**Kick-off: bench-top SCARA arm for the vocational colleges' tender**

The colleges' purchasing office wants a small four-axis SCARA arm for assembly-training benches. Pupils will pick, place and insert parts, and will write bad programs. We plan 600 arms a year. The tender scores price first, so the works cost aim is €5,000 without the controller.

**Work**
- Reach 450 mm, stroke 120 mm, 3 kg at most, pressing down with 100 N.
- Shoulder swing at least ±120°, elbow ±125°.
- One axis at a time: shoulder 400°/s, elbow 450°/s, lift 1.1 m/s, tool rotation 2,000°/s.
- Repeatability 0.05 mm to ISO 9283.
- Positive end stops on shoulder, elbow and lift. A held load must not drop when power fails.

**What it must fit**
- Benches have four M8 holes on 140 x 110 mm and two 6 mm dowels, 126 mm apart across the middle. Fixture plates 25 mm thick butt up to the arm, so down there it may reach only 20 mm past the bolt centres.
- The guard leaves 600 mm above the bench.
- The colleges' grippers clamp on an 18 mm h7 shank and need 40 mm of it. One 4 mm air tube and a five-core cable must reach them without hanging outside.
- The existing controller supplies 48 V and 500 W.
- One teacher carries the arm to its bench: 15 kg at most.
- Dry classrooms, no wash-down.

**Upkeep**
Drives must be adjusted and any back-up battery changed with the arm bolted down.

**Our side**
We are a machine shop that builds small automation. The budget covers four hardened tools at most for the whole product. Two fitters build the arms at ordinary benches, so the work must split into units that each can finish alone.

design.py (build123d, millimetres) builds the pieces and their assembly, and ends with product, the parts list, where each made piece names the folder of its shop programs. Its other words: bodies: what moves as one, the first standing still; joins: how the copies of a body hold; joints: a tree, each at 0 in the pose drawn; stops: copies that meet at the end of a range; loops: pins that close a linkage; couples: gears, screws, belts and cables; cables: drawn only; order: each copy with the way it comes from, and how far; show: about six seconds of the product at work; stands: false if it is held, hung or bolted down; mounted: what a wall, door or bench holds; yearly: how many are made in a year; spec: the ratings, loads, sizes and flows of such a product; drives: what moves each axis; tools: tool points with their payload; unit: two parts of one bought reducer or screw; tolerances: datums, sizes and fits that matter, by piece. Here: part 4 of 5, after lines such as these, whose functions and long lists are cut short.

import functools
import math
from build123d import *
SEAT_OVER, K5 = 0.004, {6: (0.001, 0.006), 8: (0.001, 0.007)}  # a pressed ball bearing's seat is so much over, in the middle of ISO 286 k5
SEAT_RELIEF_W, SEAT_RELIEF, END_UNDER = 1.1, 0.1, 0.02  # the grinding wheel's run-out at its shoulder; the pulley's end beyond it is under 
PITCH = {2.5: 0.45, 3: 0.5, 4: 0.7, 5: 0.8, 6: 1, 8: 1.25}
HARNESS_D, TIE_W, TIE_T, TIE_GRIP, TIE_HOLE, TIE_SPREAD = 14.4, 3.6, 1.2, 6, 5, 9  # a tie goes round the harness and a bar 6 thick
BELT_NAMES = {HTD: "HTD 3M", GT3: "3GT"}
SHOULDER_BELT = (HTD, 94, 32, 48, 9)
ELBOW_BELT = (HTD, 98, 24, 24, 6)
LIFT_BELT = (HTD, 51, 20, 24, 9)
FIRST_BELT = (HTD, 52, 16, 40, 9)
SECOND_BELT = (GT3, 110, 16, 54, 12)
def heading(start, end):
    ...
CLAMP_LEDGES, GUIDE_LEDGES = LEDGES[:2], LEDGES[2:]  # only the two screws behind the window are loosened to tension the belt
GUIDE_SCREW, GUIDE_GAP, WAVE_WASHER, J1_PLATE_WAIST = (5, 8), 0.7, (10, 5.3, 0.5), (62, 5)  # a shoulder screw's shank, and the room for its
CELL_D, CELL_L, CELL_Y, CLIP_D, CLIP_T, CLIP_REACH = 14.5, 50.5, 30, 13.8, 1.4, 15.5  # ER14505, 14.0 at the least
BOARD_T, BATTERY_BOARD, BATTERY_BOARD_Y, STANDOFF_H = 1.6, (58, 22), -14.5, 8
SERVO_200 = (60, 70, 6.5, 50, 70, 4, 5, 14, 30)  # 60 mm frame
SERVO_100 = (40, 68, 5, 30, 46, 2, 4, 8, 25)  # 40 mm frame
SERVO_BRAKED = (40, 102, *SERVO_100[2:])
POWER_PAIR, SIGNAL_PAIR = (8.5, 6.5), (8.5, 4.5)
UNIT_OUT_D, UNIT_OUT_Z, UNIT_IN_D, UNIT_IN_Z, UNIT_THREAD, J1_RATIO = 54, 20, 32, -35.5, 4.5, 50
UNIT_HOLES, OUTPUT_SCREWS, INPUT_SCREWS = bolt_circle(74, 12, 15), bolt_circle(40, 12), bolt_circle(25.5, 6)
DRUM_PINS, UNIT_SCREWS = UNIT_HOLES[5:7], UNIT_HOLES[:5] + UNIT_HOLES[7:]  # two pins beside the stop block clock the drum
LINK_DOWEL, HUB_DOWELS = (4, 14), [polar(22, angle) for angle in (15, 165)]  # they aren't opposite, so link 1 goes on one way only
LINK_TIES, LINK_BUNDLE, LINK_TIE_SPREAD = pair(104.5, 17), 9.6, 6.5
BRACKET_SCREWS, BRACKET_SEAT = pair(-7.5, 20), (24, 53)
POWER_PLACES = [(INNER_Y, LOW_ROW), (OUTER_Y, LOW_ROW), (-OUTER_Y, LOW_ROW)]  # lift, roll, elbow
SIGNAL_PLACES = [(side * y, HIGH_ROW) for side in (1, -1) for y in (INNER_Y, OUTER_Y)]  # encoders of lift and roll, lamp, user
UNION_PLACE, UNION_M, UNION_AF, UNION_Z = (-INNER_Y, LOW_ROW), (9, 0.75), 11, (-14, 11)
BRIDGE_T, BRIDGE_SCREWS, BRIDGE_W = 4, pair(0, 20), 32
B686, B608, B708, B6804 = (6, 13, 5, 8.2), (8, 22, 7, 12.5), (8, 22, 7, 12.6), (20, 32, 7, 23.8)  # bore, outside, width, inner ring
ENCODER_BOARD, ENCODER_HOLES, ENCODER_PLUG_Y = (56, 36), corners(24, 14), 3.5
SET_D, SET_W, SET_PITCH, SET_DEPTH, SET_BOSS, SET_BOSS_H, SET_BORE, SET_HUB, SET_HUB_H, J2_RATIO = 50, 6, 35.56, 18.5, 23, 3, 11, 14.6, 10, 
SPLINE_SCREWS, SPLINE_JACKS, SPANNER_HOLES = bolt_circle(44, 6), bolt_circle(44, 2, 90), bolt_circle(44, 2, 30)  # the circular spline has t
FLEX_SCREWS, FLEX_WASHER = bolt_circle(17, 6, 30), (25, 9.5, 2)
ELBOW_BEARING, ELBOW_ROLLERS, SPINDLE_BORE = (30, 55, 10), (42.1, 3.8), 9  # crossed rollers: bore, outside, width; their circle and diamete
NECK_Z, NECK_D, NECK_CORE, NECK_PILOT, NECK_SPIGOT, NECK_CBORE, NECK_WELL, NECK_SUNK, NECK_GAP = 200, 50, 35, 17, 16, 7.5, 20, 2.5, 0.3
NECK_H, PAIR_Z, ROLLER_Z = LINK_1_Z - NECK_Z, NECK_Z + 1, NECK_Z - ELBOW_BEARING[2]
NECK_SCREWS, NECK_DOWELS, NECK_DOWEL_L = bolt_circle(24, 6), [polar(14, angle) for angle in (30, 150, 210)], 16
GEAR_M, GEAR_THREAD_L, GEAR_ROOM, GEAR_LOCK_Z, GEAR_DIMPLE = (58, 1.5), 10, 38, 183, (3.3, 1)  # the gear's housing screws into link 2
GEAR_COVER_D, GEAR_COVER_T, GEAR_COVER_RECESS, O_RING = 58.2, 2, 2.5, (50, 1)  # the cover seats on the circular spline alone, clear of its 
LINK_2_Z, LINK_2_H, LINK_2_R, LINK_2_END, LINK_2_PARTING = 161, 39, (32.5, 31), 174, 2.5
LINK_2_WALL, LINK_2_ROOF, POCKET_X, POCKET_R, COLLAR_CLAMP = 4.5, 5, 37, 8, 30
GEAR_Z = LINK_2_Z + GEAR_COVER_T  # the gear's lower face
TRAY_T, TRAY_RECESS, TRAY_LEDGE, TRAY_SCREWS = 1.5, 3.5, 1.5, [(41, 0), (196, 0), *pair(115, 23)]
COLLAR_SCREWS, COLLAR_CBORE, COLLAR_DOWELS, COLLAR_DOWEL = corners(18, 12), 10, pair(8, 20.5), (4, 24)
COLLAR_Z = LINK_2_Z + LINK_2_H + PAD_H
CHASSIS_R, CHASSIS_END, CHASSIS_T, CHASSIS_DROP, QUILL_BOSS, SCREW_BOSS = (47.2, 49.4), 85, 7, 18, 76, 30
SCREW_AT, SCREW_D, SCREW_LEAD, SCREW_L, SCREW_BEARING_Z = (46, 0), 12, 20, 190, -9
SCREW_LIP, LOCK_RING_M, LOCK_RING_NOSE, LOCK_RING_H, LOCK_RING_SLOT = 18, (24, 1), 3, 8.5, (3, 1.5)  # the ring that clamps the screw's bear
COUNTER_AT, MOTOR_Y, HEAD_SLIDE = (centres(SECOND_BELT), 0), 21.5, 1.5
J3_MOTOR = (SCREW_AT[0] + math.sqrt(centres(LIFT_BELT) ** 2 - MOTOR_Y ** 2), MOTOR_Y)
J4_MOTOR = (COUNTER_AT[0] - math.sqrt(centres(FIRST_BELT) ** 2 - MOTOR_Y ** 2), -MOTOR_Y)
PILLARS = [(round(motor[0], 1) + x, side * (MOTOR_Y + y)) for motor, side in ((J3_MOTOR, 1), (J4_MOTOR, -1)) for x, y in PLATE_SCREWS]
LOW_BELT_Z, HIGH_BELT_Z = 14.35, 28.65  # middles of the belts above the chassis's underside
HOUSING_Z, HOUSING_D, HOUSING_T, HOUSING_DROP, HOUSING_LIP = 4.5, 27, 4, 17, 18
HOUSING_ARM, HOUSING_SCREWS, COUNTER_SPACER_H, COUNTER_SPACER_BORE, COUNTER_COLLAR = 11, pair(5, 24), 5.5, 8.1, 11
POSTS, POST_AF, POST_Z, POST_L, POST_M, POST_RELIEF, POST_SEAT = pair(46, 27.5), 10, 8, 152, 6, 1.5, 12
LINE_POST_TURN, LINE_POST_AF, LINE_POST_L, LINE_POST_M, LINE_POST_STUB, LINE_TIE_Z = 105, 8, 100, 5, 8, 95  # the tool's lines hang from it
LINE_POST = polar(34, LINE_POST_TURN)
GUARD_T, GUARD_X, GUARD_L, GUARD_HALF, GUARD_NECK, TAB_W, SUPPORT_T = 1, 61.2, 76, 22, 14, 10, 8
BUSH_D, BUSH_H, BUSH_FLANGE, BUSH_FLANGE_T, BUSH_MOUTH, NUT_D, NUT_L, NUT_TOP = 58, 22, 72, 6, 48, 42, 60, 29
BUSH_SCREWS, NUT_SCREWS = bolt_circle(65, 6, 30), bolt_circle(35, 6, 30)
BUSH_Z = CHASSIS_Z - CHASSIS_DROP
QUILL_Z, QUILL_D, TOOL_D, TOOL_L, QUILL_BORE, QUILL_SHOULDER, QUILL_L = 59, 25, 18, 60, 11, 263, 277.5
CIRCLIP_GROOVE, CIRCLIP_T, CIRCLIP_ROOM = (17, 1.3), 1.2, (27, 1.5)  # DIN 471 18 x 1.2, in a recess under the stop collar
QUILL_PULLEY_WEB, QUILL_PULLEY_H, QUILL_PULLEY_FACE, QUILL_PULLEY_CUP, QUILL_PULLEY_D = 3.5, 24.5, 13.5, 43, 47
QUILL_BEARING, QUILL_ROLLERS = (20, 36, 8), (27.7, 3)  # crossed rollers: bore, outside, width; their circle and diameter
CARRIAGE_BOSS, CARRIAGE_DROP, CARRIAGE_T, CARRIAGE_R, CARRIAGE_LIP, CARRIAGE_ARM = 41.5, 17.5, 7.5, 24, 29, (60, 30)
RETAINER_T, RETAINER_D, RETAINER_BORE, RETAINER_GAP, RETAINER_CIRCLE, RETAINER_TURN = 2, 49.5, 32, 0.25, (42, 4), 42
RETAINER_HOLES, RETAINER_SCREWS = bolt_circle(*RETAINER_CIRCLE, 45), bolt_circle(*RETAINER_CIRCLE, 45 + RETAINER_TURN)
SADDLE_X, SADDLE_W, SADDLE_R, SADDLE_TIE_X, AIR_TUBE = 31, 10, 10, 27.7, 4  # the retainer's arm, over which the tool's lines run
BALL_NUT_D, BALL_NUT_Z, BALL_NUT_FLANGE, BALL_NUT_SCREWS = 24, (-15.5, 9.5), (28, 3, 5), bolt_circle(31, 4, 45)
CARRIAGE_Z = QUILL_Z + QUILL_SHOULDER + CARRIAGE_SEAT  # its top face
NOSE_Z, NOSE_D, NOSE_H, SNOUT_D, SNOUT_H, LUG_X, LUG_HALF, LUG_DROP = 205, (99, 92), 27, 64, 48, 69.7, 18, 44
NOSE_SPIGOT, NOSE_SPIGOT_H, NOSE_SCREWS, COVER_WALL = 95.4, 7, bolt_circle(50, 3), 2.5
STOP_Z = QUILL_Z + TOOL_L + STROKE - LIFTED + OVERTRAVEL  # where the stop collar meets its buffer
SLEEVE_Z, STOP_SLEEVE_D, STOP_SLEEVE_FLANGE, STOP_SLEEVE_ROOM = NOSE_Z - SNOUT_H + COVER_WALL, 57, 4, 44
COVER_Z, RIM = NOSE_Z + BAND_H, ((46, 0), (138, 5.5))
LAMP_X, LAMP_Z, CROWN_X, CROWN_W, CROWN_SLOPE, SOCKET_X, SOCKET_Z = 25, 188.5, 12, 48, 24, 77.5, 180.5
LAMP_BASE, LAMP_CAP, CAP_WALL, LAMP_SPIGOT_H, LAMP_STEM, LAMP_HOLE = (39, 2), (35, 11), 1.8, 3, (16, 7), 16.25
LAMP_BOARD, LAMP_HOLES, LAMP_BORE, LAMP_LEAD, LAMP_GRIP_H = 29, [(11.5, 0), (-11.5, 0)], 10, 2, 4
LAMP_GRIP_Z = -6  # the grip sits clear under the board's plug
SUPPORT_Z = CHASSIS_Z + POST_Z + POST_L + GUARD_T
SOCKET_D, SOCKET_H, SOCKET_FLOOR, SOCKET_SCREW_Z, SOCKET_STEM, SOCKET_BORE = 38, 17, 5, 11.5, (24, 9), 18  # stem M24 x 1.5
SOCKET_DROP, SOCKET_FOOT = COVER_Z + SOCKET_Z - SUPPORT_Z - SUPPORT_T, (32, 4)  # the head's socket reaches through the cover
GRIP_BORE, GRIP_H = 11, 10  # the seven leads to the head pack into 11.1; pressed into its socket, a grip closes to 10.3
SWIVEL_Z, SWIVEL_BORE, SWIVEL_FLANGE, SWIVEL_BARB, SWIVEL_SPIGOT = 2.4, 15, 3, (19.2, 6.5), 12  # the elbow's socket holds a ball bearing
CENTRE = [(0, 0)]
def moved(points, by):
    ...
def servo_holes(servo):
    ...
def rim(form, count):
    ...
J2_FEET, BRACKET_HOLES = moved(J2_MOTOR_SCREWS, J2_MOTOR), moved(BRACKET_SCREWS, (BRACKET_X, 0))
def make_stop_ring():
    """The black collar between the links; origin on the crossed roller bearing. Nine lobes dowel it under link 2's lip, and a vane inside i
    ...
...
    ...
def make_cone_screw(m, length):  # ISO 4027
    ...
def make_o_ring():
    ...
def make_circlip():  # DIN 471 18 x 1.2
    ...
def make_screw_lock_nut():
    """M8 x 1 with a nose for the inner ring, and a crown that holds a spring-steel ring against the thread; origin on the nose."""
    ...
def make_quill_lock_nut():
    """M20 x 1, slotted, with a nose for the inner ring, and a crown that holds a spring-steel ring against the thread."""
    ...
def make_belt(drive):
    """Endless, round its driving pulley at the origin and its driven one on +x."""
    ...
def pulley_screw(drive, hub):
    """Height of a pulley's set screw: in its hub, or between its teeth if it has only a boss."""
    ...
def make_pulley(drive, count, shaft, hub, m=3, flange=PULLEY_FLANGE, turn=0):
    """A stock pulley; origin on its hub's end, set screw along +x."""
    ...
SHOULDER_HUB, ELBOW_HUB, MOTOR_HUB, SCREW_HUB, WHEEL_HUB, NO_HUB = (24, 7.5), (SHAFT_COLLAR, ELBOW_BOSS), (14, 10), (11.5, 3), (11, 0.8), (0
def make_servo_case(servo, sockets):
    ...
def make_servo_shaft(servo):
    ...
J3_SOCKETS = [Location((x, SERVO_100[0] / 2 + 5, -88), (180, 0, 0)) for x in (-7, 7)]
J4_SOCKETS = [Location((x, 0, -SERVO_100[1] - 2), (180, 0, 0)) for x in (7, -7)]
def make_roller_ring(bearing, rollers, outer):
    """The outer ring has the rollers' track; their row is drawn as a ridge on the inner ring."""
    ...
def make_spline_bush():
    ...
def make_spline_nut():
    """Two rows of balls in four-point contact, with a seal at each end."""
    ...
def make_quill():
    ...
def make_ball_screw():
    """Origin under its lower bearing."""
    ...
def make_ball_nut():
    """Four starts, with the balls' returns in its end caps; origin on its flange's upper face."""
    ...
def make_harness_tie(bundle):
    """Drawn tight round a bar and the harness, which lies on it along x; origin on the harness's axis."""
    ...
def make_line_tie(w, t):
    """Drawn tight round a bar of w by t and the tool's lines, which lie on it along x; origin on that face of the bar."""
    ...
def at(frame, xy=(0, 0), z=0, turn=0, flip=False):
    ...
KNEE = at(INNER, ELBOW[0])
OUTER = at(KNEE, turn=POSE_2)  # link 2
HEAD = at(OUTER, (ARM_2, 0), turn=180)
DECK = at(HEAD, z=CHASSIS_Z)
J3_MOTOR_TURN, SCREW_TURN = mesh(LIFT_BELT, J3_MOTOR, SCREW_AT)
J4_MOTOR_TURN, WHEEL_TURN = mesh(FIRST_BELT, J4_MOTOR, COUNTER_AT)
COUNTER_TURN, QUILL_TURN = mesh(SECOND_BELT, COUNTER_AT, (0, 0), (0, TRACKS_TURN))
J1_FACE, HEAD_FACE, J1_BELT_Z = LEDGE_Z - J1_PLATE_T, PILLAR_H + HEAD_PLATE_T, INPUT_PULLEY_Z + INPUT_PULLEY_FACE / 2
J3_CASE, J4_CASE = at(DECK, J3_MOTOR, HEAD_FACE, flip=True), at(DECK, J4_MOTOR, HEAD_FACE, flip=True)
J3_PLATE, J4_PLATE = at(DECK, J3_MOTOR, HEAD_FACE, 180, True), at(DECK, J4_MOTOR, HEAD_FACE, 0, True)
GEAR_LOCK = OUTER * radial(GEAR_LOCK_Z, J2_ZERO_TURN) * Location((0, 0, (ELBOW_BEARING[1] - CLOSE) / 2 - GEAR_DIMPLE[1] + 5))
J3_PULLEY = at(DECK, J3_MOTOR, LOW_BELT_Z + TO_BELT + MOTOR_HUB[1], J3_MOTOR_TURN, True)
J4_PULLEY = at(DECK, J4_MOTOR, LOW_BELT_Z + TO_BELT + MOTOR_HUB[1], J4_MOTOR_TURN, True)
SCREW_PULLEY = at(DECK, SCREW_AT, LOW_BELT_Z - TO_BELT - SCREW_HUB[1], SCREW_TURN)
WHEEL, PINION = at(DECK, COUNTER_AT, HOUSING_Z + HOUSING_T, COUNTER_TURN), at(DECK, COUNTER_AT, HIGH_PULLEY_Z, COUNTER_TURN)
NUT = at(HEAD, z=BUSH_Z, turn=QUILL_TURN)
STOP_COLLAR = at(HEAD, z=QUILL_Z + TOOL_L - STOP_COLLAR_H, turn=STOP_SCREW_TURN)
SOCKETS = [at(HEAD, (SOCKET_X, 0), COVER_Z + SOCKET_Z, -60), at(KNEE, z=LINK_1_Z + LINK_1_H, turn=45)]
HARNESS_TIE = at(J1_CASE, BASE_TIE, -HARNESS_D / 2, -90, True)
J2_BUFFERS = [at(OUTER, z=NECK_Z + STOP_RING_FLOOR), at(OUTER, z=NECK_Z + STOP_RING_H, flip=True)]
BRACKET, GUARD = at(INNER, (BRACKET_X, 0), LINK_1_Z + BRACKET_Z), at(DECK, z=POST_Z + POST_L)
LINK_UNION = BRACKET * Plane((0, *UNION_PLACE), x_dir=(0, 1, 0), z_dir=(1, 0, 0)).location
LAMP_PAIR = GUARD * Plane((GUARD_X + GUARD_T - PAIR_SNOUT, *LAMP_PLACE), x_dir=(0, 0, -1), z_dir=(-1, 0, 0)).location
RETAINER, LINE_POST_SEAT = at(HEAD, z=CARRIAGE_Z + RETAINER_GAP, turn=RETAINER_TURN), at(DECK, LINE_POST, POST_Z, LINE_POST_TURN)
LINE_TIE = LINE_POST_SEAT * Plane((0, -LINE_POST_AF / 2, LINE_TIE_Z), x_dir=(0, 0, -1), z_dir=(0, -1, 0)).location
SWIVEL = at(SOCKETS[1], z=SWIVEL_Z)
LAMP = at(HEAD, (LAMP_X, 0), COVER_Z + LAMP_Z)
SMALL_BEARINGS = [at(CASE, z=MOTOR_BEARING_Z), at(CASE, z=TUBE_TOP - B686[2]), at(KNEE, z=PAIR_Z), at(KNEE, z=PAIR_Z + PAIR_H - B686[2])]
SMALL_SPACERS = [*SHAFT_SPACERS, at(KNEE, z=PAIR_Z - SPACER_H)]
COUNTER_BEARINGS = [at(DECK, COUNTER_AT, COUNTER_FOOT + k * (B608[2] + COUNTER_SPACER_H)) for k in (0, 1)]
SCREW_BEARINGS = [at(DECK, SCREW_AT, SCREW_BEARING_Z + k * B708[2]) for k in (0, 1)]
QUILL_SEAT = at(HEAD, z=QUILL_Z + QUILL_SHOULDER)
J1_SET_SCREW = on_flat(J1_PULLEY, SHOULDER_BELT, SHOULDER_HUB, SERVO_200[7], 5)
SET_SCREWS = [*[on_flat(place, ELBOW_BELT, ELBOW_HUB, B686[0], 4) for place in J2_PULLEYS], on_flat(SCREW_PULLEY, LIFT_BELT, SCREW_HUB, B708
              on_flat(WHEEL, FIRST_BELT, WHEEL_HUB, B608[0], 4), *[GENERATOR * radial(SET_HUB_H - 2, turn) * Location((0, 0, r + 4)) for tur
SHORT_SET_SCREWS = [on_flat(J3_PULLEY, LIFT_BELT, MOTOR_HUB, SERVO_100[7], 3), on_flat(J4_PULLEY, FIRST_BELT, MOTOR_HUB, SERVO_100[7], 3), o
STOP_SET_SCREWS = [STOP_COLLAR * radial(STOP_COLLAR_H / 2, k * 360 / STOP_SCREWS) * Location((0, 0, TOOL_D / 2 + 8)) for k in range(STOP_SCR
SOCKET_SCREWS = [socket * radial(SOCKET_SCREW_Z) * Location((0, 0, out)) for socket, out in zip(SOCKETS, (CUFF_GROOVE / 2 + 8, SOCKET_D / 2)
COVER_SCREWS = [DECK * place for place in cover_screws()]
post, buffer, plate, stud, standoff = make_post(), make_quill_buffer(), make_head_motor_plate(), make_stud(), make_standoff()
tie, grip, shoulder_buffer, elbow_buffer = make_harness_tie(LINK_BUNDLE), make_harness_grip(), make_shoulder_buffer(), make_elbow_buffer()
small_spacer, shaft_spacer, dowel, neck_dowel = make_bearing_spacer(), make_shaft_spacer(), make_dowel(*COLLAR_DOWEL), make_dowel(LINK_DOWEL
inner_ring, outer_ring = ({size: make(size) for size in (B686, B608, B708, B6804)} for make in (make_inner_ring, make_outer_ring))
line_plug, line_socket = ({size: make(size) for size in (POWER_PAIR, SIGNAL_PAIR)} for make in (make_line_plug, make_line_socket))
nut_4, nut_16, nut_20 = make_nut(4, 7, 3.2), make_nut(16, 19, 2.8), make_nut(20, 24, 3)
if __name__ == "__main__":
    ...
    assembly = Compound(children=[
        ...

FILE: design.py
        *[at(OUTER, p, LINK_2_Z, flip=True) * make_sunk_screw(3, 16) for p in SPLINE_SCREWS],  # Circular spline screw
        at(KNEE, z=ROLLER_Z) * make_roller_ring(ELBOW_BEARING, ELBOW_ROLLERS, outer=False),  # Crossed roller inner ring-1
        at(OUTER, z=ROLLER_Z) * make_roller_ring(ELBOW_BEARING, ELBOW_ROLLERS, outer=True),  # Crossed roller outer ring-1
        at(OUTER, z=NECK_Z) * make_stop_ring(),  # Stop ring-1
        *[place * elbow_buffer for place in J2_BUFFERS],  # Elbow buffer
        at(OUTER, z=GEAR_Z) * make_gear_housing(),  # Gear housing-1
        GEAR_LOCK * make_cone_screw(4, 5),  # Gear housing screw-1
        at(OUTER, z=LINK_2_Z) * make_gear_cover(),  # Gear cover-1
        at(OUTER, z=GEAR_Z + 0.4 * O_RING[1]) * make_o_ring(),  # Gear cover O-ring-1
        at(OUTER, z=LINK_2_Z) * make_link_2(),  # Outer link-1
        at(OUTER, z=LINK_2_Z + TRAY_RECESS - TRAY_T) * make_link_tray(),  # Link tray-1
        *[at(OUTER, p, LINK_2_Z + TRAY_RECESS - TRAY_T, flip=True) * make_button_screw(3, 8) for p in TRAY_SCREWS],  # Tray screw
        at(OUTER, COLLAR_AT, COLLAR_Z) * make_head_collar(),  # Head collar-1
        *[at(OUTER, p, COLLAR_Z - 5.5) * dowel for p in moved(COLLAR_DOWELS, COLLAR_AT)],  # Collar dowel
        *[at(OUTER, p, LINK_2_Z + COLLAR_CLAMP, flip=True) * make_cap_screw(5, 30) for p in moved(COLLAR_SCREWS, COLLAR_AT)],  # Collar screw
        DECK * make_head_chassis(),  # Head chassis-1
        at(HEAD, z=BUSH_Z) * make_spline_bush(),  # Spline bearing-1
        NUT * make_spline_nut(),  # Spline nut-1
        at(HEAD, z=QUILL_Z, turn=QUILL_TURN) * make_quill(),  # Quill-1
        at(HEAD, z=SLEEVE_Z) * make_stop_sleeve(),  # Stop sleeve-1
        *[at(HEAD, p, BUSH_Z - BUSH_FLANGE_T - STOP_SLEEVE_FLANGE, flip=True) * make_cap_screw(3, 20) for p in BUSH_SCREWS],  # Spline screw
        *[place * buffer for place in (at(HEAD, z=STOP_Z), at(NUT, z=NUT_TOP + QUILL_PULLEY_WEB))],  # Quill buffer
        STOP_COLLAR * make_stop_collar(),  # Stop collar-1
        at(STOP_COLLAR, z=CIRCLIP_ROOM[1] - CIRCLIP_T) * make_circlip(),  # Quill circlip-1
        *[place * make_set_screw(3, 8) for place in STOP_SET_SCREWS],  # Stop collar screw
        at(NUT, z=NUT_TOP) * make_quill_pulley(),  # Quill pulley-1
        *[at(NUT, p, NUT_TOP + QUILL_PULLEY_WEB) * make_sunk_screw(3, 8) for p in NUT_SCREWS],  # Quill pulley screw
        at(HEAD, z=CARRIAGE_Z) * make_carriage(),  # Carriage-1
        QUILL_SEAT * make_roller_ring(QUILL_BEARING, QUILL_ROLLERS, outer=False),  # Quill bearing inner-1
        QUILL_SEAT * make_roller_ring(QUILL_BEARING, QUILL_ROLLERS, outer=True),  # Quill bearing outer-1
        at(QUILL_SEAT, z=QUILL_BEARING[2]) * make_carriage_spacer(),  # Carriage spacer-1
        RETAINER * make_bearing_retainer(),  # Bearing retainer-1
        *[at(RETAINER, p, RETAINER_T) * make_button_screw(3, 8) for p in RETAINER_HOLES],  # Retainer screw
        at(RETAINER, (SADDLE_TIE_X, 0), RETAINER_T) * make_line_tie(SADDLE_W, RETAINER_T),  # Saddle tie-1
        at(QUILL_SEAT, z=QUILL_BEARING[2]) * make_quill_lock_nut(),  # Quill lock nut-1
        at(DECK, SCREW_AT, SCREW_BEARING_Z, SCREW_TURN) * make_ball_screw(),  # Ball screw-1
        at(HEAD, SCREW_AT, CARRIAGE_Z - CARRIAGE_T) * make_ball_nut(),  # Ball nut-1
        *[at(HEAD, p, CARRIAGE_Z) * make_button_screw(3, 12) for p in moved(BALL_NUT_SCREWS, SCREW_AT)],  # Ball nut screw
        *[place * inner_ring[B708] for place in SCREW_BEARINGS],  # Screw bearing inner
        *[place * outer_ring[B708] for place in SCREW_BEARINGS],  # Screw bearing outer
        at(DECK, SCREW_AT, SCREW_BEARING_Z, 90) * make_lock_ring(),  # Lock ring-1
        at(DECK, SCREW_AT, SCREW_BEARING_Z) * make_screw_lock_nut(),  # Screw lock nut-1
        SCREW_PULLEY * make_pulley(LIFT_BELT, LIFT_BELT[3], B708[0], SCREW_HUB, flange=0),  # Screw pulley-1
        *[place * plate for place in (J3_PLATE, J4_PLATE)],  # Head motor plate
        *[at(DECK, p, HEAD_FACE) * make_cap_screw(4, 12) for p in PILLARS],  # Head plate screw
        *[at(case, p, -SERVO_100[2], flip=True) * make_cap_screw(4, 10) for case in (J3_CASE, J4_CASE) for p in servo_holes(SERVO_100)],  # Head motor screw
        J3_CASE * make_servo_case(SERVO_BRAKED, J3_SOCKETS),  # Lift motor-1
        at(DECK, J3_MOTOR, HEAD_FACE, J3_MOTOR_TURN, True) * make_servo_shaft(SERVO_BRAKED),  # Lift motor shaft-1
        J3_PULLEY * make_pulley(LIFT_BELT, LIFT_BELT[2], SERVO_100[7], MOTOR_HUB),  # Lift motor pulley-1
        at(DECK, J3_MOTOR, LOW_BELT_Z, heading(J3_MOTOR, SCREW_AT)) * make_belt(LIFT_BELT),  # Lift belt-1
        J4_CASE * make_servo_case(SERVO_100, J4_SOCKETS),  # Roll motor-1
        at(DECK, J4_MOTOR, HEAD_FACE, J4_MOTOR_TURN, True) * make_servo_shaft(SERVO_100),  # Roll motor shaft-1
        J4_PULLEY * make_pulley(FIRST_BELT, FIRST_BELT[2], SERVO_100[7], MOTOR_HUB),  # Roll motor pulley-1
        *[place * make_set_screw(3, 3) for place in SHORT_SET_SCREWS],  # Short set screw
        at(DECK, J4_MOTOR, LOW_BELT_Z, heading(J4_MOTOR, COUNTER_AT)) * make_belt(FIRST_BELT),  # First roll belt-1
        at(DECK, COUNTER_AT, HOUSING_Z) * make_counter_housing(),  # Counter housing-1
        *[at(DECK, p, HOUSING_Z + HOUSING_T) * make_cap_screw(4, 8) for p in moved(HOUSING_SCREWS, HOUSING_AT)],  # Counter housing screw
        *[place * inner_ring[B608] for place in COUNTER_BEARINGS],  # Counter bearing inner
        *[place * outer_ring[B608] for place in COUNTER_BEARINGS],  # Counter bearing outer
        at(COUNTER_BEARINGS[0], z=B608[2]) * make_counter_spacer(),  # Counter spacer-1
        at(DECK, COUNTER_AT, COUNTER_FOOT, COUNTER_TURN) * make_countershaft(),  # Countershaft-1
        WHEEL * make_pulley(FIRST_BELT, FIRST_BELT[3], B608[0], WHEEL_HUB, flange=0, turn=WHEEL_TURN - COUNTER_TURN),  # Large counter pulley-1
        PINION * make_pulley(SECOND_BELT, SECOND_BELT[2], 6, NO_HUB),  # Small counter pulley-1
        at(DECK, COUNTER_AT, HIGH_BELT_Z, 180) * make_belt(SECOND_BELT),  # Second roll belt-1
        *[at(DECK, p, POST_Z) * post for p in POSTS],  # Post
        LINE_POST_SEAT * make_line_post(),  # Line post-1
        LINE_TIE * make_line_tie(LINE_POST_AF / math.cos(math.radians(30)), LINE_POST_AF),  # Post tie-1
        GUARD * make_cable_guard(),  # Cable guard-1
        LAMP_PAIR * line_socket[SIGNAL_PAIR],  # Lamp socket-1
        LAMP_PAIR * line_plug[SIGNAL_PAIR],  # Lamp plug-1
        at(HEAD, z=SUPPORT_Z) * make_harness_support(),  # Harness support-1
        *[at(HEAD, p, SUPPORT_Z + SUPPORT_T) * make_button_screw(4, 16) for p in POSTS],  # Support screw
        at(HEAD, z=NOSE_Z) * make_nose_cover(),  # Nose cover-1
        at(HEAD, z=NOSE_Z) * make_nose_band(),  # Nose band-1
        *[at(HEAD, p, NOSE_Z - SNOUT_H, flip=True) * make_sunk_screw(3, 8) for p in NOSE_SCREWS],  # Nose screw
        at(HEAD, z=COVER_Z) * make_head_cover(),  # Head cover-1
        *[place * make_sunk_screw(3, 10) for place in COVER_SCREWS],  # Cover screw
        LAMP * make_lamp_base(),  # Lamp base-1
        at(LAMP, z=-COVER_WALL, turn=30, flip=True) * nut_16,  # Lamp nut-1
        at(LAMP, z=LAMP_BASE[1] + LAMP_SPIGOT_H) * make_lamp_board(),  # Lamp board-1
        *[at(LAMP, p, LAMP_BASE[1] + LAMP_SPIGOT_H + BOARD_T) * make_button_screw(2.5, 6) for p in LAMP_HOLES],  # Lamp board screw
        at(LAMP, z=LAMP_GRIP_Z) * make_lamp_grip(),  # Lamp grip-1
        at(LAMP, z=LAMP_BASE[1]) * make_lamp_cap(),  # Lamp cap-1
        at(SOCKETS[0], z=-SOCKET_DROP) * make_head_socket(),  # Head socket-1
        SOCKETS[1] * make_elbow_socket(),  # Elbow socket-1
        *[at(socket, z=floor - 1 - GRIP_H) * grip for socket, floor in zip(SOCKETS, (SOCKET_FLOOR, SWIVEL_Z))],  # Harness grip
        HARNESS_TIE * make_harness_tie(HARNESS_D),  # Harness tie-1
        SOCKET_SCREWS[0] * make_button_screw(4, 8),  # Conduit screw-1
        SOCKET_SCREWS[1] * make_button_screw(4, 6),  # Swivel screw-1
        SWIVEL * inner_ring[B6804],  # Swivel bearing inner-1
        SWIVEL * outer_ring[B6804],  # Swivel bearing outer-1
        SWIVEL * make_conduit_swivel(),  # Conduit swivel-1
        HEAD * make_conduit(),  # Conduit-1
    ])


# ================================================================ product
GREY, WHITE, BLUE = "#3b3d42 paint", "#ebe9e4 plastic", "#0f7be0"
ABOVE, BELOW, OUTSIDE, INSIDE = [0, 0, 1], [0, 0, -1], [0, 1, 0], [0, -1, 0]


def spot(frame, *xyz):
    return [round(v, 3) for v in (frame * Location(xyz)).position]


def way(frame, *xyz):
    return [round(b - a, 4) for a, b in zip(spot(frame, 0, 0, 0), spot(frame, *(xyz or (0, 0, 1))))]


def each(name, *numbers):
    """Copies by their numbers, or all of them up to a count given as a list of places."""
    numbers = range(1, len(numbers[0]) + 1) if numbers and not isinstance(numbers[0], int) else numbers or (1,)
    return [f"{name}-{k}" for k in numbers]


def ones(*names):
    return [f"{name}-1" for name in names]


def thread(d, start, end, pitch=None, male=False):
    return {"male": male, "d": d, "pitch": pitch or PITCH[d], "from": list(start), "to": list(end)}


def threads(m, z0, z1, places=CENTRE, pitch=None, male=False):
    return [thread(m, (x, y, z0), (x, y, z1), pitch, male) for x, y in places]


def made(name, material, finish, **more):
    return {name: {"folder": name.lower().replace(" ", "_"), "material": material, "finish": finish, **more}}


def unit(name, what, material, finish, grams, **more):
    return {name: {"bought": what, "material": material, "finish": finish, "grams": grams, **more}}


def standard(what, *names, finish="blackened steel"):
    return {name: {"bought": what, "finish": finish} for name in names}


def belt_entry(name, drive, grams):
    what = f"timing belt {BELT_NAMES[drive[0]]}, {drive[0][0]} mm pitch, {drive[4]} wide, endless, {drive[0][0] * drive[1]} long, {drive[1]} teeth"
    return unit(name, what, "rubber", "black rubber", grams, flexible=True)


def pulley_entry(name, drive, count, shaft, hub, grams, m=3, flanges=True):
    z, outside = pulley_screw(drive, hub), hub[0] / 2 if hub[1] > 5 else rim(drive[0], count) / 2 - 1.3
    what = f"timing pulley {BELT_NAMES[drive[0]]}, {count} teeth, {drive[4]} mm belt, {'with hub' if hub[1] > 5 else 'without hub'}, {'' if flanges else 'no flanges, '}bored {shaft}"
    return unit(name, what, "aluminium 6061", "aluminium", grams, threads=[thread(m, (shaft / 2, 0, z), (outside, 0, z))])


def put(copies, come=None, travel=40, **more):
    copies = [copies] if isinstance(copies, str) else copies
    names = [c if c[0] == "@" or c.rpartition("-")[2].isdigit() else c + "-1" for c in copies]
    return {"put": names, **({"from": come, "travel": travel} if come else {}), **more}


def group(name, *steps):
    return {"group": name, "steps": list(steps)}


def rings(name, k):
    return [f"{name} inner-{k}", f"{name} outer-{k}"]


def bearing_joins(name, numbers, shaft, bonded_in=None):
    return [[f"{name} inner-{k}", shaft + "-1", "press"] for k in numbers] + [[f"{name} outer-{k}", bonded_in + "-1", "glue"] for k in numbers if bonded_in]


def shaft_fits(d, reach):
    """The bearings' seat, which is also the datum, and the pulley's end beyond it."""
    on_seat, on_end = [0, (d + SEAT_OVER) / 2, reach / 2], [0, (d - END_UNDER) / 2, reach + math.copysign(1, reach)]
    return {"general": "ISO 2768-mK", "datums": [on_seat, [0, d / 2 + 0.5, 0]],
            "features": [{"at": on_seat, "size": [round(limit - SEAT_OVER, 3) for limit in K5[d]], "ra": 0.4}, {"at": on_end, "size": "js7"}]}


def hinge(name, on, moves, frame, z, **more):
    return {"name": name, "type": "hinge", "on": on, "moves": moves, "at": spot(frame, 0, 0, z), "axis": ABOVE, **more}


SERVO_1 = "servo motor 200 W 48 V, 60 mm frame, 0.64 N m, 3000 rpm (5000 at most), 17 bit absolute encoder"
SERVO_3 = "servo motor 100 W 48 V, 40 mm frame, 0.32 N m, 3000 rpm (5000 at most), 17 bit absolute encoder, brake 24 V 0.32 N m"
SERVO_4 = "servo motor 100 W 48 V, 40 mm frame, 0.32 N m, 3000 rpm (5000 at most), 17 bit absolute encoder"
REDUCER_1 = "strain wave reducer, hollow unit 17, 50 to 1, 16 N m, bore 19"
REDUCER_2 = "strain wave reducer, cup component set 14, 50 to 1, 5.4 N m, with Oldham hub"
FRAMELESS = "frameless torque motor 50 x 8, bore 26, 0.25 N m, 48 V"
ROLLER = "crossed roller bearing 30 x 55 x 10, split inner ring, 8.36 kN, preloaded, sealed"
SPLINE = f"rotary ball spline 25, preloaded and sealed nut {NUT_L} long, hollow shaft {QUILL_L} long, ends machined"
BALL_SCREW = "ball screw and nut 12 x 20, four starts, preloaded end-cap nut, thread 154 long, 3.5 kN"
SCREW_BEARING = "angular contact ball bearing 708, 8 x 22 x 7, one of a pair matched back to back for a light preload"
QUILL_ROLLER = "crossed roller bearing 20 x 36 x 8, split outer ring, 3.1 kN, preloaded"
POWER_CONTACTS = "latching, a key and colour for each circuit, 6 crimp contacts at 2.5 mm, 8 A"
SIGNAL_CONTACTS = "latching, a key and colour for each circuit, 6 crimp contacts at 2 mm, 2 A"
BUTTON = "panel push button 16 mm, momentary, flush, 3 A"
STEM_THREAD = threads(SOCKET_STEM[0], -2.5, -SOCKET_STEM[1], pitch=1.5, male=True)
CAST, BAR, SHEET, SHAFT = "aluminium A356", "aluminium 6061-T6", "aluminium 5052-H32", "stainless steel 303"
STEEL, PLATE, FREE_CUTTING, TOUGH = "steel DC01", "mild steel S235", "free-cutting steel 11SMnPb30", "alloy steel 42CrMo4"

PIECES = {
    **made("Base", CAST, GREY), **made("Inner link", CAST, GREY),
    **made("Outer link", CAST, GREY, threads=threads(GEAR_M[0], GEAR_COVER_RECESS, GEAR_COVER_T + GEAR_THREAD_L + 1, pitch=GEAR_M[1])),
    **made("Gear housing", BAR, "black anodised aluminium", threads=threads(GEAR_M[0], 0, GEAR_THREAD_L, pitch=GEAR_M[1], male=True)),
    **made("Head chassis", CAST, GREY, threads=threads(POST_M, 0, POST_Z, POSTS) + threads(LINE_POST_M, POST_Z, POST_Z - LINE_POST_STUB - 1.5, [LINE_POST])
           + threads(LOCK_RING_M[0], -CHASSIS_DROP, SCREW_BEARING_Z - 1.5, [SCREW_AT], LOCK_RING_M[1])),
    **made("Head cover", "PC-ABS", WHITE), **made("Nose cover", "PC-ABS", WHITE), **made("Lamp cap", "PC", BLUE + " plastic"),
    **made("Shoulder ring", BAR, BLUE + " paint"), **made("Nose band", "aluminium 6063-T6", BLUE + " paint"),
    **made("Shoulder drum", BAR, GREY), **made("Head collar", BAR, "#26272a paint"),
    **made("Head socket", BAR, "#2e2f33 paint", threads=STEM_THREAD), **made("Elbow socket", BAR, "#2e2f33 paint", threads=STEM_THREAD),
    **made("Lamp base", BAR, "black anodised aluminium", threads=threads(LAMP_STEM[0], -2.5, -LAMP_STEM[1], pitch=1.5, male=True)),
    **made("Link lid", SHEET, GREY), **made("Lid end", SHEET, GREY), **made("Link tray", SHEET, GREY), **made("Bottom plate", STEEL, "zinc steel"), **made("Connector panel", STEEL, "zinc steel"),
    **made("Shoulder motor plate", PLATE, "zinc steel"), **made("Head motor plate", PLATE, "zinc steel"), **made("Cable guard", STEEL, "zinc steel"),
    **made("Bearing retainer", STEEL, "zinc steel"), **made("Plug bracket", STEEL, "zinc steel"), **made("Flexspline washer", STEEL, "blackened steel"),
    **made("Stop ring", TOUGH, "blackened steel"), **made("Elbow neck", TOUGH, "blackened steel"), **made("Elbow spindle", TOUGH, "blackened steel"),
    **made("Socket bridge", PLATE, "zinc steel", threads=threads(SOCKET_STEM[0], 0, BRIDGE_T, pitch=1.5)),
    **made("Harness support", SHEET, "aluminium", threads=threads(SOCKET_STEM[0], 0, SUPPORT_T, [(SOCKET_X, 0)], 1.5)),
    **made("Shoulder pulley", BAR, "aluminium"), **made("Quill pulley", BAR, "aluminium"), **made("Shoulder hub", BAR, "black anodised aluminium"),

    **made("Elbow motor housing", BAR, "aluminium"), **made("Gear cover", FREE_CUTTING, "blackened steel"), **made("Counter housing", BAR, "aluminium"),
    **made("Carriage", BAR, "aluminium"), **made("Stop sleeve", BAR, "aluminium"), **made("Bearing spacer", BAR, "aluminium"), **made("Counter spacer", BAR, "aluminium"),
    **made("Post", FREE_CUTTING, "zinc steel", threads=threads(POST_M, -POST_RELIEF, -POST_Z, male=True)),
    **made("Line post", BAR, "aluminium", threads=threads(LINE_POST_M, -POST_RELIEF, -LINE_POST_STUB, male=True)),
    **made("Lock ring", FREE_CUTTING, "blackened steel", threads=threads(LOCK_RING_M[0], -LOCK_RING_NOSE, -LOCK_RING_H, pitch=LOCK_RING_M[1], male=True)),
    **made("Shaft spacer", SHAFT, "stainless steel"), **made("Carriage spacer", BAR, "aluminium"), **made("Conduit swivel", BAR, "black anodised aluminium"),
    **made("Rotor cup", FREE_CUTTING, "blackened steel"), **made("Rotor shaft", SHAFT, "stainless steel"), **made("Elbow shaft", SHAFT, "stainless steel"),
    **made("Countershaft", SHAFT, "stainless steel"), **made("Stop collar", SHAFT, "stainless steel"), **made("Cable sleeve", "acetal (POM)", "white plastic"),
    **made("Shoulder buffer", "TPU", "black plastic"), **made("Elbow buffer", "TPU", "black plastic"), **made("Quill buffer", "rubber NBR", "black rubber"),
    **made("Harness grip", "rubber NBR", "black rubber"), **made("Lamp grip", "rubber NBR", "black rubber"),
    **made("Battery board", "FR4", "green"), **made("Elbow encoder board", "FR4", "green"), **made("Lamp board", "FR4", "green"),
    **unit("Shoulder motor", SERVO_1, "aluminium", "black paint", 850), **unit("Shoulder motor shaft", SERVO_1, "steel", "bright steel", 70),
    **unit("Lift motor", SERVO_3, "aluminium", "black paint", 650), **unit("Lift motor shaft", SERVO_3, "steel", "bright steel", 20),
    **unit("Roll motor", SERVO_4, "aluminium", "black paint", 450), **unit("Roll motor shaft", SERVO_4, "steel", "bright steel", 20),
    **unit("Motor plug", "servo motor power plug, keyed, latching, 6 crimp contacts, 12 A", "PA66", "black plastic", 4),
    **unit("Encoder plug", "servo motor encoder plug, keyed, latching, 7 crimp contacts, 1 A", "PA66", "black plastic", 3),
    **unit("Link power plug", "in-line power plug, " + POWER_CONTACTS, "PA66", "black plastic", 1.2), **unit("Link power socket", "snap-in power socket, " + POWER_CONTACTS, "PA66", "white plastic", 1.2),
    **unit("Link signal plug", "in-line signal plug, " + SIGNAL_CONTACTS, "PA66", "black plastic", 0.6), **unit("Link signal socket", "snap-in signal socket, " + SIGNAL_CONTACTS, "PA66", "white plastic", 0.6),
    **unit("Lamp plug", "in-line signal plug, " + SIGNAL_CONTACTS, "PA66", "black plastic", 0.6), **unit("Lamp socket", "snap-in signal socket, " + SIGNAL_CONTACTS, "PA66", "white plastic", 0.6),
    **unit("Link air union", "miniature push-in bulkhead union for 4 mm tube, M9x0.75, 10 bar", "brass", "nickel", 8, threads=threads(UNION_M[0], 0, UNION_Z[0] + 3, pitch=UNION_M[1], male=True)),
    **unit("Link air nut", "hex lock nut M9x0.75, 11 across flats, 2.5 high", "brass", "nickel", 0.9, threads=threads(UNION_M[0], 0, 2.5, pitch=UNION_M[1])),
    **unit("Shoulder reducer housing", REDUCER_1, "alloy steel", "grey steel", 680),
    **unit("Shoulder reducer output", REDUCER_1, "bearing steel", "bright steel", 200, threads=threads(3, UNIT_OUT_Z, UNIT_OUT_Z - UNIT_THREAD, OUTPUT_SCREWS)),
    **unit("Shoulder reducer input", REDUCER_1, "alloy steel", "bright steel", 120, threads=threads(3, UNIT_IN_Z, UNIT_IN_Z + UNIT_THREAD, INPUT_SCREWS)),
    **unit("Circular spline", REDUCER_2, "cast iron", "grey steel", 45, threads=threads(3, SET_W, 0, SPLINE_JACKS)),
    **unit("Flexspline", REDUCER_2, "alloy steel", "bright steel", 18),
    **unit("Wave generator", REDUCER_2, "bearing steel", "bright steel", 27, threads=[thread(3, (3 * x, 3 * y, SET_HUB_H - 2), (SET_HUB / 2 * x, SET_HUB / 2 * y, SET_HUB_H - 2)) for x, y in ((1, 0), (0, -1))]),
    **unit("Crossed roller outer ring", ROLLER, "bearing steel", "bright steel", 70.7), **unit("Crossed roller inner ring", ROLLER, "bearing steel", "bright steel", 49.3),
    **unit("Elbow stator", FRAMELESS, "laminated silicon steel", "steel", 39.6), **unit("Elbow windings", FRAMELESS, "copper, potted", "copper", 43),
    **unit("Elbow rotor", FRAMELESS, "steel ring with neodymium magnets", "nickel", 32.5),
    **unit("Spline bearing", SPLINE, "bearing steel", "bright steel", 320),
    **unit("Spline nut", SPLINE, "bearing steel", "bright steel", 385, threads=threads(3, NUT_TOP, NUT_TOP - 6, NUT_SCREWS)),
    **unit("Quill", SPLINE, "hardened steel", "stainless steel", 685, threads=threads(QUILL_BEARING[0], QUILL_L, QUILL_L - 8, pitch=1, male=True)),
    **unit("Ball screw", BALL_SCREW, "hardened steel", "bright steel", 147, threads=threads(B708[0], -7, 1, pitch=1, male=True)),
    **unit("Ball nut", BALL_SCREW, "bearing steel", "bright steel", 75, threads=threads(3, 0, -BALL_NUT_FLANGE[2], BALL_NUT_SCREWS)),
    **unit("Screw bearing inner", SCREW_BEARING, "bearing steel", "bright steel", 4), **unit("Screw bearing outer", SCREW_BEARING, "bearing steel", "bright steel", 8),
    **unit("Quill bearing inner", QUILL_ROLLER, "bearing steel", "bright steel", 16.4), **unit("Quill bearing outer", QUILL_ROLLER, "bearing steel", "bright steel", 23.6),
    **unit("Encoder magnet", "neodymium disc magnet 6 x 2.5, magnetised across its diameter", "neodymium", "nickel", 0.5),
    **unit("Screw lock nut", "self-locking bearing lock nut M8x1 with a steel friction ring, 12 across flats, thread lock", "steel", "blackened steel", 3, threads=threads(B708[0], 0, -6.5, pitch=1)),
    **unit("Quill lock nut", "self-locking slotted bearing lock nut M20x1 with a steel friction ring, 28 x 6, thread lock", "steel", "blackened steel", 10, threads=threads(QUILL_BEARING[0], 0, 6, pitch=1)),
    **belt_entry("Shoulder belt", SHOULDER_BELT, 5.5), **belt_entry("Elbow belt", ELBOW_BELT, 3.8), **belt_entry("Lift belt", LIFT_BELT, 3),
    **belt_entry("First roll belt", FIRST_BELT, 3), **belt_entry("Second roll belt", SECOND_BELT, 9.5),
    **pulley_entry("Shoulder motor pulley", SHOULDER_BELT, SHOULDER_BELT[2], SERVO_200[7], SHOULDER_HUB, 24, 4),
    **pulley_entry("Elbow motor pulley", ELBOW_BELT, ELBOW_BELT[2], B686[0], ELBOW_HUB, 9), **pulley_entry("Elbow pulley", ELBOW_BELT, ELBOW_BELT[3], B686[0], ELBOW_HUB, 8, flanges=False),
    **pulley_entry("Lift motor pulley", LIFT_BELT, LIFT_BELT[2], SERVO_100[7], MOTOR_HUB, 10), **pulley_entry("Screw pulley", LIFT_BELT, LIFT_BELT[3], B708[0], SCREW_HUB, 10, flanges=False),
    **pulley_entry("Roll motor pulley", FIRST_BELT, FIRST_BELT[2], SERVO_100[7], MOTOR_HUB, 7),
    **pulley_entry("Large counter pulley", FIRST_BELT, FIRST_BELT[3], B608[0], WHEEL_HUB, 32, flanges=False), **pulley_entry("Small counter pulley", SECOND_BELT, SECOND_BELT[2], 6, NO_HUB, 6),
    **unit("Power socket", "circular connector M23, 19 pins, panel, 100 V, 8 A, three pins 10 A", "brass", "nickel", 48, threads=threads(20, 0, -14, pitch=1.5, male=True)),
    **unit("Signal socket", "circular connector M23, 12 pins, signal coding, panel, 30 V, 7 A", "brass", "nickel", 45, threads=threads(20, 0, -14, pitch=1.5, male=True)),
    **unit("User socket", "circular connector M12, A-coded, 5 pins, M16 barrel with solder cups, 60 V, 4 A", "brass", "nickel", 21, threads=threads(16, 0, -14, pitch=1.5, male=True)),
    **unit("Air union", "push-in bulkhead union for 4 mm tube, M12x1, 10 bar", "brass", "nickel", 14, threads=threads(12, 0, -16, pitch=1, male=True)),
    **unit("Socket nut", "hex lock nut M20x1.5, 24 across flats, 3 high", "brass", "nickel", 5.3, threads=threads(20, 0, 3, pitch=1.5)),
    **unit("User socket nut", "hex lock nut M16x1.5, 19 across flats, 2.8 high", "brass", "nickel", 2.8, threads=threads(16, 0, 2.8, pitch=1.5)),
    **unit("Lamp nut", "hex lock nut M16x1.5, 19 across flats, 2.8 high", "brass", "nickel", 2.8, threads=threads(16, 0, 2.8, pitch=1.5)),
    **unit("Air union nut", "hex lock nut M12x1, 15 across flats, 2.5 high", "brass", "nickel", 1.7, threads=threads(12, 0, 2.5, pitch=1)),
    **unit("Brake release button", BUTTON, "stainless steel 304", "stainless steel", 13.7, threads=threads(16, 0, -15, pitch=1, male=True)),
    **unit("Brake release knob", BUTTON, "stainless steel 304", "stainless steel", 2.3),
    **unit("Brake release nut", "hex lock nut M16x1, 18 across flats, 3 high", "brass", "nickel", 2.4, threads=threads(16, 0, 3, pitch=1)),
    **unit("Encoder cell", "lithium cell ER14505 with lead and plug, 3.6 V, 2.6 Ah", "steel", "purple plastic", 18),
    **unit("Cell clip", f"nylon P-clip {CLIP_D} mm, 12 wide, M4, black", "PA6", "black plastic", 1.5, flexible=True),
    **{name: entry for tie in ("Harness tie", "Link tie", "Saddle tie", "Post tie") for name, entry in unit(tie, "cable tie 3.6 x 140, nylon, 180 N", "PA66", "black plastic", 0.5, flexible=True).items()},
    **unit("Gear housing screw", "cone point set screw ISO 4027 M4x5, thread lock", "steel", "blackened steel", 0.3, threads=threads(4, 0, -3.8, male=True)),
    **unit("Neck dowel", "hardened dowel pin 4 m6 x 16, steel, ISO 8734", "hardened steel, 60 HRC", "ground steel", 1.58),
    **unit("Plate guide screw", "socket shoulder screw 5 x 8, thread M4, class 12.9, thread lock", "steel", "blackened steel", 3.6, threads=threads(4, -GUIDE_SCREW[1], -GUIDE_SCREW[1] - 6.5, male=True)),
    **unit("Quill circlip", "shaft circlip DIN 471 18 x 1.2, groove 17 x 1.3", "spring steel", "blackened spring steel", 1.1, flexible=True),
    **unit("Earth washer", "serrated lock washer DIN 6798 A 4.3", "spring steel", "zinc steel", 0.14),
    **unit("Lid plug", "snap-in blanking plug for a 10 mm hole, recessed", "LDPE", "black plastic", 0.2),
    **unit("Conduit", "corrugated cable conduit 26 mm with one cuff, 444 long", "PA6", "#17181a plastic", 60),
    **standard("ISO4762 M3x8", "Shoulder pulley screw"),
    **standard("ISO4762 M3x20", "Shoulder reducer screw", "Hub screw", "Spline screw"), **standard("ISO4762 M4x8", "Counter housing screw"),
    **standard("ISO4762 M4x10", "Head motor screw", "Flexspline screw"), **standard("ISO4762 M4x12", "Shoulder plate screw", "Head plate screw"),
    **standard("ISO4762 M4x20", "Neck screw"), **standard("ISO4762 M5x12", "Shoulder motor screw"), **standard("ISO4762 M5x30", "Collar screw"),
    **standard("ISO7380 M2.5x6", "Encoder board screw", "Lamp board screw"), **standard("ISO7380 M3x12", "Ball nut screw"),
    **standard("ISO7380 M3x8", "Tray screw", "Retainer screw", "Battery board screw"), **standard("ISO7380 M3x6", "Plug bracket screw"), **standard("ISO7380 M4x6", "Swivel screw"),
    **standard("ISO7380 M4x8", "Bottom plate screw", "Panel screw", "Conduit screw"),
    **standard("ISO7380 M4x12", "Elbow motor screw"), **standard("ISO7380 M4x16", "Support screw"), **standard("ISO7380 M5x12", "Lid screw"),
    **standard("ISO10642 M3x8", "Quill pulley screw", "Nose screw"), **standard("ISO10642 M3x10", "Bridge screw", "Cover screw"), **standard("ISO10642 M3x16", "Circular spline screw"),
    **standard("ISO4026 M3x3", "Short set screw"), **standard("ISO4026 M3x4", "Set screw"), **standard("ISO4026 M3x8", "Stop collar screw", finish="stainless steel"),
    **standard("ISO4026 M4x5", "Shoulder set screw"), **standard("ISO4026 M8x5", "Base plug"),
    **standard("ISO2338 4x24", "Collar dowel", finish="bright steel"), **standard("ISO4032 M4", "Earth nut", "Cell clip nut", finish="zinc steel"),
    **standard("ISO2338 4x14", "Hub dowel", finish="bright steel"), **standard("ISO2338 3x20", "Drum pin", finish="bright steel"),
    **standard("STUD M4x12", "Panel stud", finish="zinc steel"), **standard("STANDOFF M3x8", "Board standoff", finish="zinc steel"),
    **standard("DIN137 M5", "Plate guide spring"), **standard("ORING 50x1", "Gear cover O-ring", finish="black rubber"),
    **standard("BEARING 686", "Elbow bearing inner", "Elbow bearing outer", finish="bright steel"), **standard("BEARING 608", "Counter bearing inner", "Counter bearing outer", finish="bright steel"),
    **standard("BEARING 6804", "Swivel bearing inner", "Swivel bearing outer", finish="bright steel"),
}

BODIES = {
    "base": ones("Base"),
    "brake release": ones("Brake release knob"),
    "shoulder motor": ones("Shoulder motor shaft", "Shoulder motor pulley", "Shoulder set screw"),
    "shoulder input": ones("Shoulder reducer input", "Shoulder pulley") + each("Shoulder pulley screw", INPUT_SCREWS),
    "link 1": ones("Inner link", "Shoulder reducer output", "Shoulder hub", "Cable sleeve", "Link lid", "Lid end", "Lid screw", "Lid plug", "Socket bridge", "Elbow motor housing", "Elbow stator",
                   "Elbow windings", "Elbow encoder board", "Elbow belt", "Elbow neck", "Elbow spindle", "Flexspline", "Flexspline washer", "Crossed roller inner ring",
                   "Elbow socket", "Swivel screw", "Swivel bearing outer", "Plug bracket", "Link air union", "Link air nut")
    + each("Hub screw", OUTPUT_SCREWS) + each("Bridge screw", 1, 2) + each("Elbow motor screw", J2_FEET) + each("Encoder board screw", ENCODER_HOLES) + each("Elbow bearing outer", SMALL_BEARINGS)
    + each("Bearing spacer", SMALL_SPACERS) + each("Neck screw", NECK_SCREWS) + each("Flexspline screw", FLEX_SCREWS) + each("Link tie", LINK_TIES) + each("Harness grip", 2)
    + each("Hub dowel", HUB_DOWELS) + each("Neck dowel", NECK_DOWELS) + each("Plug bracket screw", BRACKET_SCREWS)
    + [copy for half in ("socket", "plug") for copy in each(f"Link power {half}", POWER_PLACES) + each(f"Link signal {half}", SIGNAL_PLACES)],
    "elbow rotor": ones("Elbow rotor", "Rotor cup", "Rotor shaft", "Shaft spacer", "Encoder magnet", "Elbow motor pulley", "Set screw") + each("Elbow bearing inner", 1, 2),
    "elbow input": ones("Elbow shaft", "Wave generator", "Elbow pulley") + each("Set screw", 2, 5, 6) + each("Elbow bearing inner", 3, 4) + each("Shaft spacer", 2),
    "link 2": ones("Outer link", "Circular spline", "Crossed roller outer ring", "Stop ring", "Gear housing", "Gear housing screw", "Gear cover", "Gear cover O-ring", "Link tray", "Head collar",
                   "Head chassis", "Spline bearing", "Stop sleeve", "Quill buffer", "Lock ring", "Line post", "Post tie", "Lift motor", "Roll motor", "Lift belt", "First roll belt", "Second roll belt",
                   "Counter housing", "Cable guard", "Harness support", "Nose cover", "Nose band", "Head cover", "Lamp base", "Lamp nut", "Lamp board", "Lamp cap",
                   "Lamp grip", "Lamp plug", "Lamp socket", "Head socket", "Harness grip", "Conduit screw", "Conduit", "Conduit swivel", "Swivel bearing inner")
    + each("Elbow buffer", 1, 2) + each("Circular spline screw", SPLINE_SCREWS)
    + each("Tray screw", TRAY_SCREWS) + each("Collar screw", COLLAR_SCREWS) + each("Spline screw", BUSH_SCREWS)
    + each("Head plate screw", PILLARS) + each("Head motor screw", 1, 2, 3, 4) + each("Motor plug", 2, 3) + each("Encoder plug", 2, 3) + each("Nose screw", NOSE_SCREWS)
    + [copy for name in ("Collar dowel", "Screw bearing outer", "Counter bearing outer", "Head motor plate", "Counter housing screw", "Post", "Support screw", "Cover screw", "Lamp board screw") for copy in each(name, 1, 2)],
    "spline nut": ones("Spline nut", "Quill pulley") + each("Quill pulley screw", NUT_SCREWS) + each("Quill buffer", 2),
    "quill": ones("Quill", "Stop collar", "Quill circlip", "Quill lock nut", "Quill bearing inner") + each("Stop collar screw", STOP_SET_SCREWS),
    "carriage": ones("Carriage", "Carriage spacer", "Bearing retainer", "Saddle tie", "Ball nut", "Quill bearing outer") + each("Retainer screw", RETAINER_SCREWS) + each("Ball nut screw", BALL_NUT_SCREWS),
    "ball screw": ones("Ball screw", "Screw pulley", "Screw lock nut") + each("Set screw", 3) + each("Screw bearing inner", 1, 2),
    "lift motor": ones("Lift motor shaft", "Lift motor pulley", "Short set screw"),
    "countershaft": ones("Countershaft", "Counter spacer", "Large counter pulley", "Small counter pulley") + each("Set screw", 4) + each("Short set screw", 3) + each("Counter bearing inner", 1, 2),
    "roll motor": ones("Roll motor shaft", "Roll motor pulley") + each("Short set screw", 2),
}

# Thread locker goes on the screws that the drives shake, all set screws, the base's plug, both sockets, the gear's housing, the lock ring and both lock nuts, which also lock themselves.
# The screws of flexspline and neck are class 12.9, tightened to 4.5 N m; the gear's housing is tightened to 50 N m, and the circular spline's screws are sealed under their heads.
# The chassis's short threads take less than the usual torque, and thread locker: the collar's screws 5 N m, those of the countershaft's housing 2 N m.
# The belts are endless. Each is laid over a driven pulley that has no flanges, its motor or countershaft is set in slack
# The head's belts go on from the lowest up while the tops of quill and ball screw are still free, the lift's over the ball nut; the carriage comes after them.
# The second roll belt is set to 90 N a span and the first to 40, so that neither runs slack at the roll's peak.
# The small ball bearings are pressed onto their shafts by the inner ring, one at a time, with the shaft's far end on the anvil; their housings slide over the outer rings.
# Their seats are k5, so they are bought with C3 play.
ORDER = [
    group("reducer", put(["Shoulder reducer housing", "Shoulder reducer output", "Shoulder reducer input"]), put("Shoulder pulley", BELOW), put(each("Shoulder pulley screw", INPUT_SCREWS), BELOW)),
    group("drum", put("Shoulder drum"), put(each("Shoulder buffer", 1, 2), ABOVE)),
    group("hub", put("Shoulder hub"), put(each("Hub dowel", HUB_DOWELS), ABOVE), put("Cable sleeve", ABOVE, 110)),
    group("shoulder drive", put(["Shoulder motor", "Shoulder motor shaft"]), put("Shoulder motor plate", ABOVE), put(each("Shoulder motor screw", 1, 2, 3, 4), BELOW, 100),
          put("Shoulder motor pulley", ABOVE), put("Shoulder set screw", way(J1_SET_SCREW), 50)),
    group("panel", put("Connector panel"), put(each("Panel stud", 1, 2) + each("Board standoff", 1, 2), OUTSIDE), put(["Power socket", "Signal socket", "User socket", "Air union"], OUTSIDE),
          put(["Brake release button", "Brake release knob"], OUTSIDE, 60), put("Earth washer", INSIDE),
          put(each("Socket nut", 1, 2) + ones("User socket nut", "Air union nut", "Brake release nut", "Earth nut"), INSIDE, 50),
          put("Battery board", INSIDE), put(each("Battery board screw", 1, 2), INSIDE), group("cell", put("Cell clip"), put("Encoder cell", [1, 0, 0], 60)), put("@cell", INSIDE), put("Cell clip nut", INSIDE)),
    group("plug bracket", put("Plug bracket"), put("Link air union", way(LINK_UNION)), put("Link air nut", way(LINK_UNION, 0, 0, -1))),
    group("rotor", put("Rotor cup"), put("Rotor shaft", ABOVE), put(rings("Elbow bearing", 2), BELOW), put("Shaft spacer-1", BELOW), put("Bearing spacer-1", BELOW), put(rings("Elbow bearing", 1), BELOW),
          put("Elbow rotor", BELOW), put("Encoder magnet", ABOVE)),
    group("elbow motor", put("Elbow motor housing"), put(["Elbow stator", "Elbow windings"], ABOVE), put("@rotor", ABOVE), put("Elbow motor pulley", BELOW), put("Set screw-1", way(SET_SCREWS[0])),
          put("Elbow encoder board", ABOVE), put(each("Encoder board screw", ENCODER_HOLES), ABOVE)),
    group("neck", put("Elbow neck"), put(each("Neck dowel", NECK_DOWELS), ABOVE)),
    group("elbow bearing", put("Elbow spindle"), put("Flexspline", BELOW), put("Flexspline washer", BELOW), put(each("Flexspline screw", FLEX_SCREWS), BELOW),
          put(["Crossed roller outer ring", "Crossed roller inner ring"], ABOVE)),
    group("generator", put("Elbow shaft"), put("Wave generator", BELOW), put("Set screw-5", way(SET_SCREWS[4])), put("Set screw-6", way(SET_SCREWS[5]))),
    group("stop ring", put("Stop ring"), put(each("Elbow buffer", 1, 2), ABOVE)),
    group("outer link", put("Outer link"), put("@stop ring", BELOW, 60), put("@elbow bearing", BELOW, 60), put("Gear housing", BELOW), put("Gear housing screw", way(GEAR_LOCK)),
          put("Circular spline", BELOW), put("@generator", BELOW, 80), put("Bearing spacer-3", ABOVE), put(rings("Elbow bearing", 3), ABOVE), put("Shaft spacer-2", ABOVE), put("Bearing spacer-2", ABOVE),
          put(rings("Elbow bearing", 4), ABOVE), put("@neck", ABOVE)),
    group("arm", put("@outer link"), put("Inner link", ABOVE), put(each("Neck screw", NECK_SCREWS), ABOVE, 80), put("Elbow pulley", ABOVE, 60),
          put("Set screw-2", path=[way(SET_SCREWS[1], 0, 0, 20), [0, 0, 50]]), put("Gear cover O-ring", BELOW), put("Gear cover", BELOW), put(each("Circular spline screw", SPLINE_SCREWS), BELOW),
          put("Elbow belt", in_place="wound"), put("@elbow motor", ABOVE, 60), put(each("Elbow motor screw", J2_FEET), BELOW, 80),
          put("@plug bracket", ABOVE), put(each("Plug bracket screw", BRACKET_SCREWS), ABOVE), put("Socket bridge", ABOVE), put(each("Bridge screw", 1, 2), ABOVE)),
    group("stop sleeve", put("Stop sleeve"), put("Quill buffer-1", BELOW)),
    group("carriage", put("Carriage"), put(rings("Quill bearing", 1), ABOVE), put("Carriage spacer", ABOVE), put("Bearing retainer", ABOVE), put(each("Retainer screw", RETAINER_SCREWS), ABOVE)),
    group("counter bearings", put("Countershaft"), put(rings("Counter bearing", 1), ABOVE, 60), put("Counter spacer", ABOVE, 60), put(rings("Counter bearing", 2), ABOVE, 60)),
    group("countershaft", put("Counter housing"), put("@counter bearings", ABOVE),
          put("Large counter pulley", ABOVE), put("Set screw-4", way(SET_SCREWS[3])), put("Small counter pulley", ABOVE), put("Short set screw-3", way(SHORT_SET_SCREWS[2]))),
    *[group(f"{name.lower()} drive", put([f"{name} motor", f"{name} motor shaft"]), put(f"Head motor plate-{k}", BELOW), put(each("Head motor screw", 2 * k - 1, 2 * k), ABOVE, 120),
            put(f"{name} motor pulley", BELOW), put(f"Short set screw-{k}", way(SHORT_SET_SCREWS[k - 1]))) for k, name in ((1, "Lift"), (2, "Roll"))],
    group("head", put("Head chassis"), put(rings("Screw bearing", 2), BELOW), put(rings("Screw bearing", 1), BELOW), put("Lock ring", BELOW), put("Screw pulley", ABOVE),
          put(["Ball screw", "Ball nut"], ABOVE, 60), put("Screw lock nut", BELOW), put("Set screw-3", path=[way(SET_SCREWS[2], 0, 0, 12), [0, 0, 200]]),
          put(["Spline bearing", "Spline nut", "Quill"], BELOW, 160), put("@stop sleeve", BELOW, 140), put(each("Spline screw", BUSH_SCREWS), BELOW, 160),
          put("Stop collar", BELOW, 70), put("Quill circlip", BELOW, 60), *[put(f"Stop collar screw-{k + 1}", way(place), 150) for k, place in enumerate(STOP_SET_SCREWS)],
          put("Quill pulley", ABOVE, 170), put(each("Quill pulley screw", NUT_SCREWS), ABOVE, 170), put("Quill buffer-2", ABOVE, 170),
          put("@countershaft", ABOVE, 190), put(each("Counter housing screw", 1, 2), ABOVE, 180),
          put("Lift belt", in_place="wound"), put("First roll belt", in_place="wound"), put("Second roll belt", in_place="wound"), put("@roll drive", ABOVE, 170), put("@lift drive", ABOVE, 170),
          put(each("Head plate screw", PILLARS), ABOVE, 150), put("@carriage", ABOVE, 80), put("Quill lock nut", ABOVE, 60), put(each("Ball nut screw", BALL_NUT_SCREWS), ABOVE, 70),
          put(each("Post", 1, 2) + ones("Line post"), ABOVE, 180), put("Cable guard", ABOVE, 100), put("Harness support", ABOVE), put(each("Support screw", 1, 2), ABOVE), put("Head socket", ABOVE)),
    group("conduit", put("Conduit swivel"), put(rings("Swivel bearing", 1), BELOW), put("Conduit", ABOVE)),
    group("collar", put("Head collar"), put(each("Collar dowel", 1, 2), ABOVE)),
    group("nose", put("Nose cover"), put("Nose band", ABOVE)),
    group("lamp", put("Lamp base"), put("Lamp grip", ABOVE), put("Lamp board", ABOVE), put(each("Lamp board screw", 1, 2), ABOVE), put("Lamp cap", ABOVE)),
    group("cover", put("Head cover"), put("@lamp", ABOVE), put("Lamp nut", BELOW, 200)),
    put("Base"), put(each("Drum pin", DRUM_PINS), ABOVE), put("@reducer", ABOVE, 80), put("Shoulder ring", ABOVE), put("@drum", ABOVE), put(each("Shoulder reducer screw", UNIT_SCREWS), ABOVE, 50),
    put("@shoulder drive", BELOW, 150), put("Shoulder belt", in_place="wound"), put(each("Plate guide spring", GUIDE_LEDGES), BELOW, 130),
    put(each("Plate guide screw", GUIDE_LEDGES) + each("Shoulder plate screw", CLAMP_LEDGES), BELOW, 130), put("Base plug", ABOVE, 60),
    put("@hub", ABOVE, 110), put("@arm", ABOVE, 60), put(each("Hub screw", OUTPUT_SCREWS), ABOVE, 80),
    put("@collar", ABOVE, 80), put("@head", ABOVE, 220), put(each("Collar screw", COLLAR_SCREWS), BELOW, 70), put("Link tray", BELOW), put(each("Tray screw", TRAY_SCREWS), BELOW),
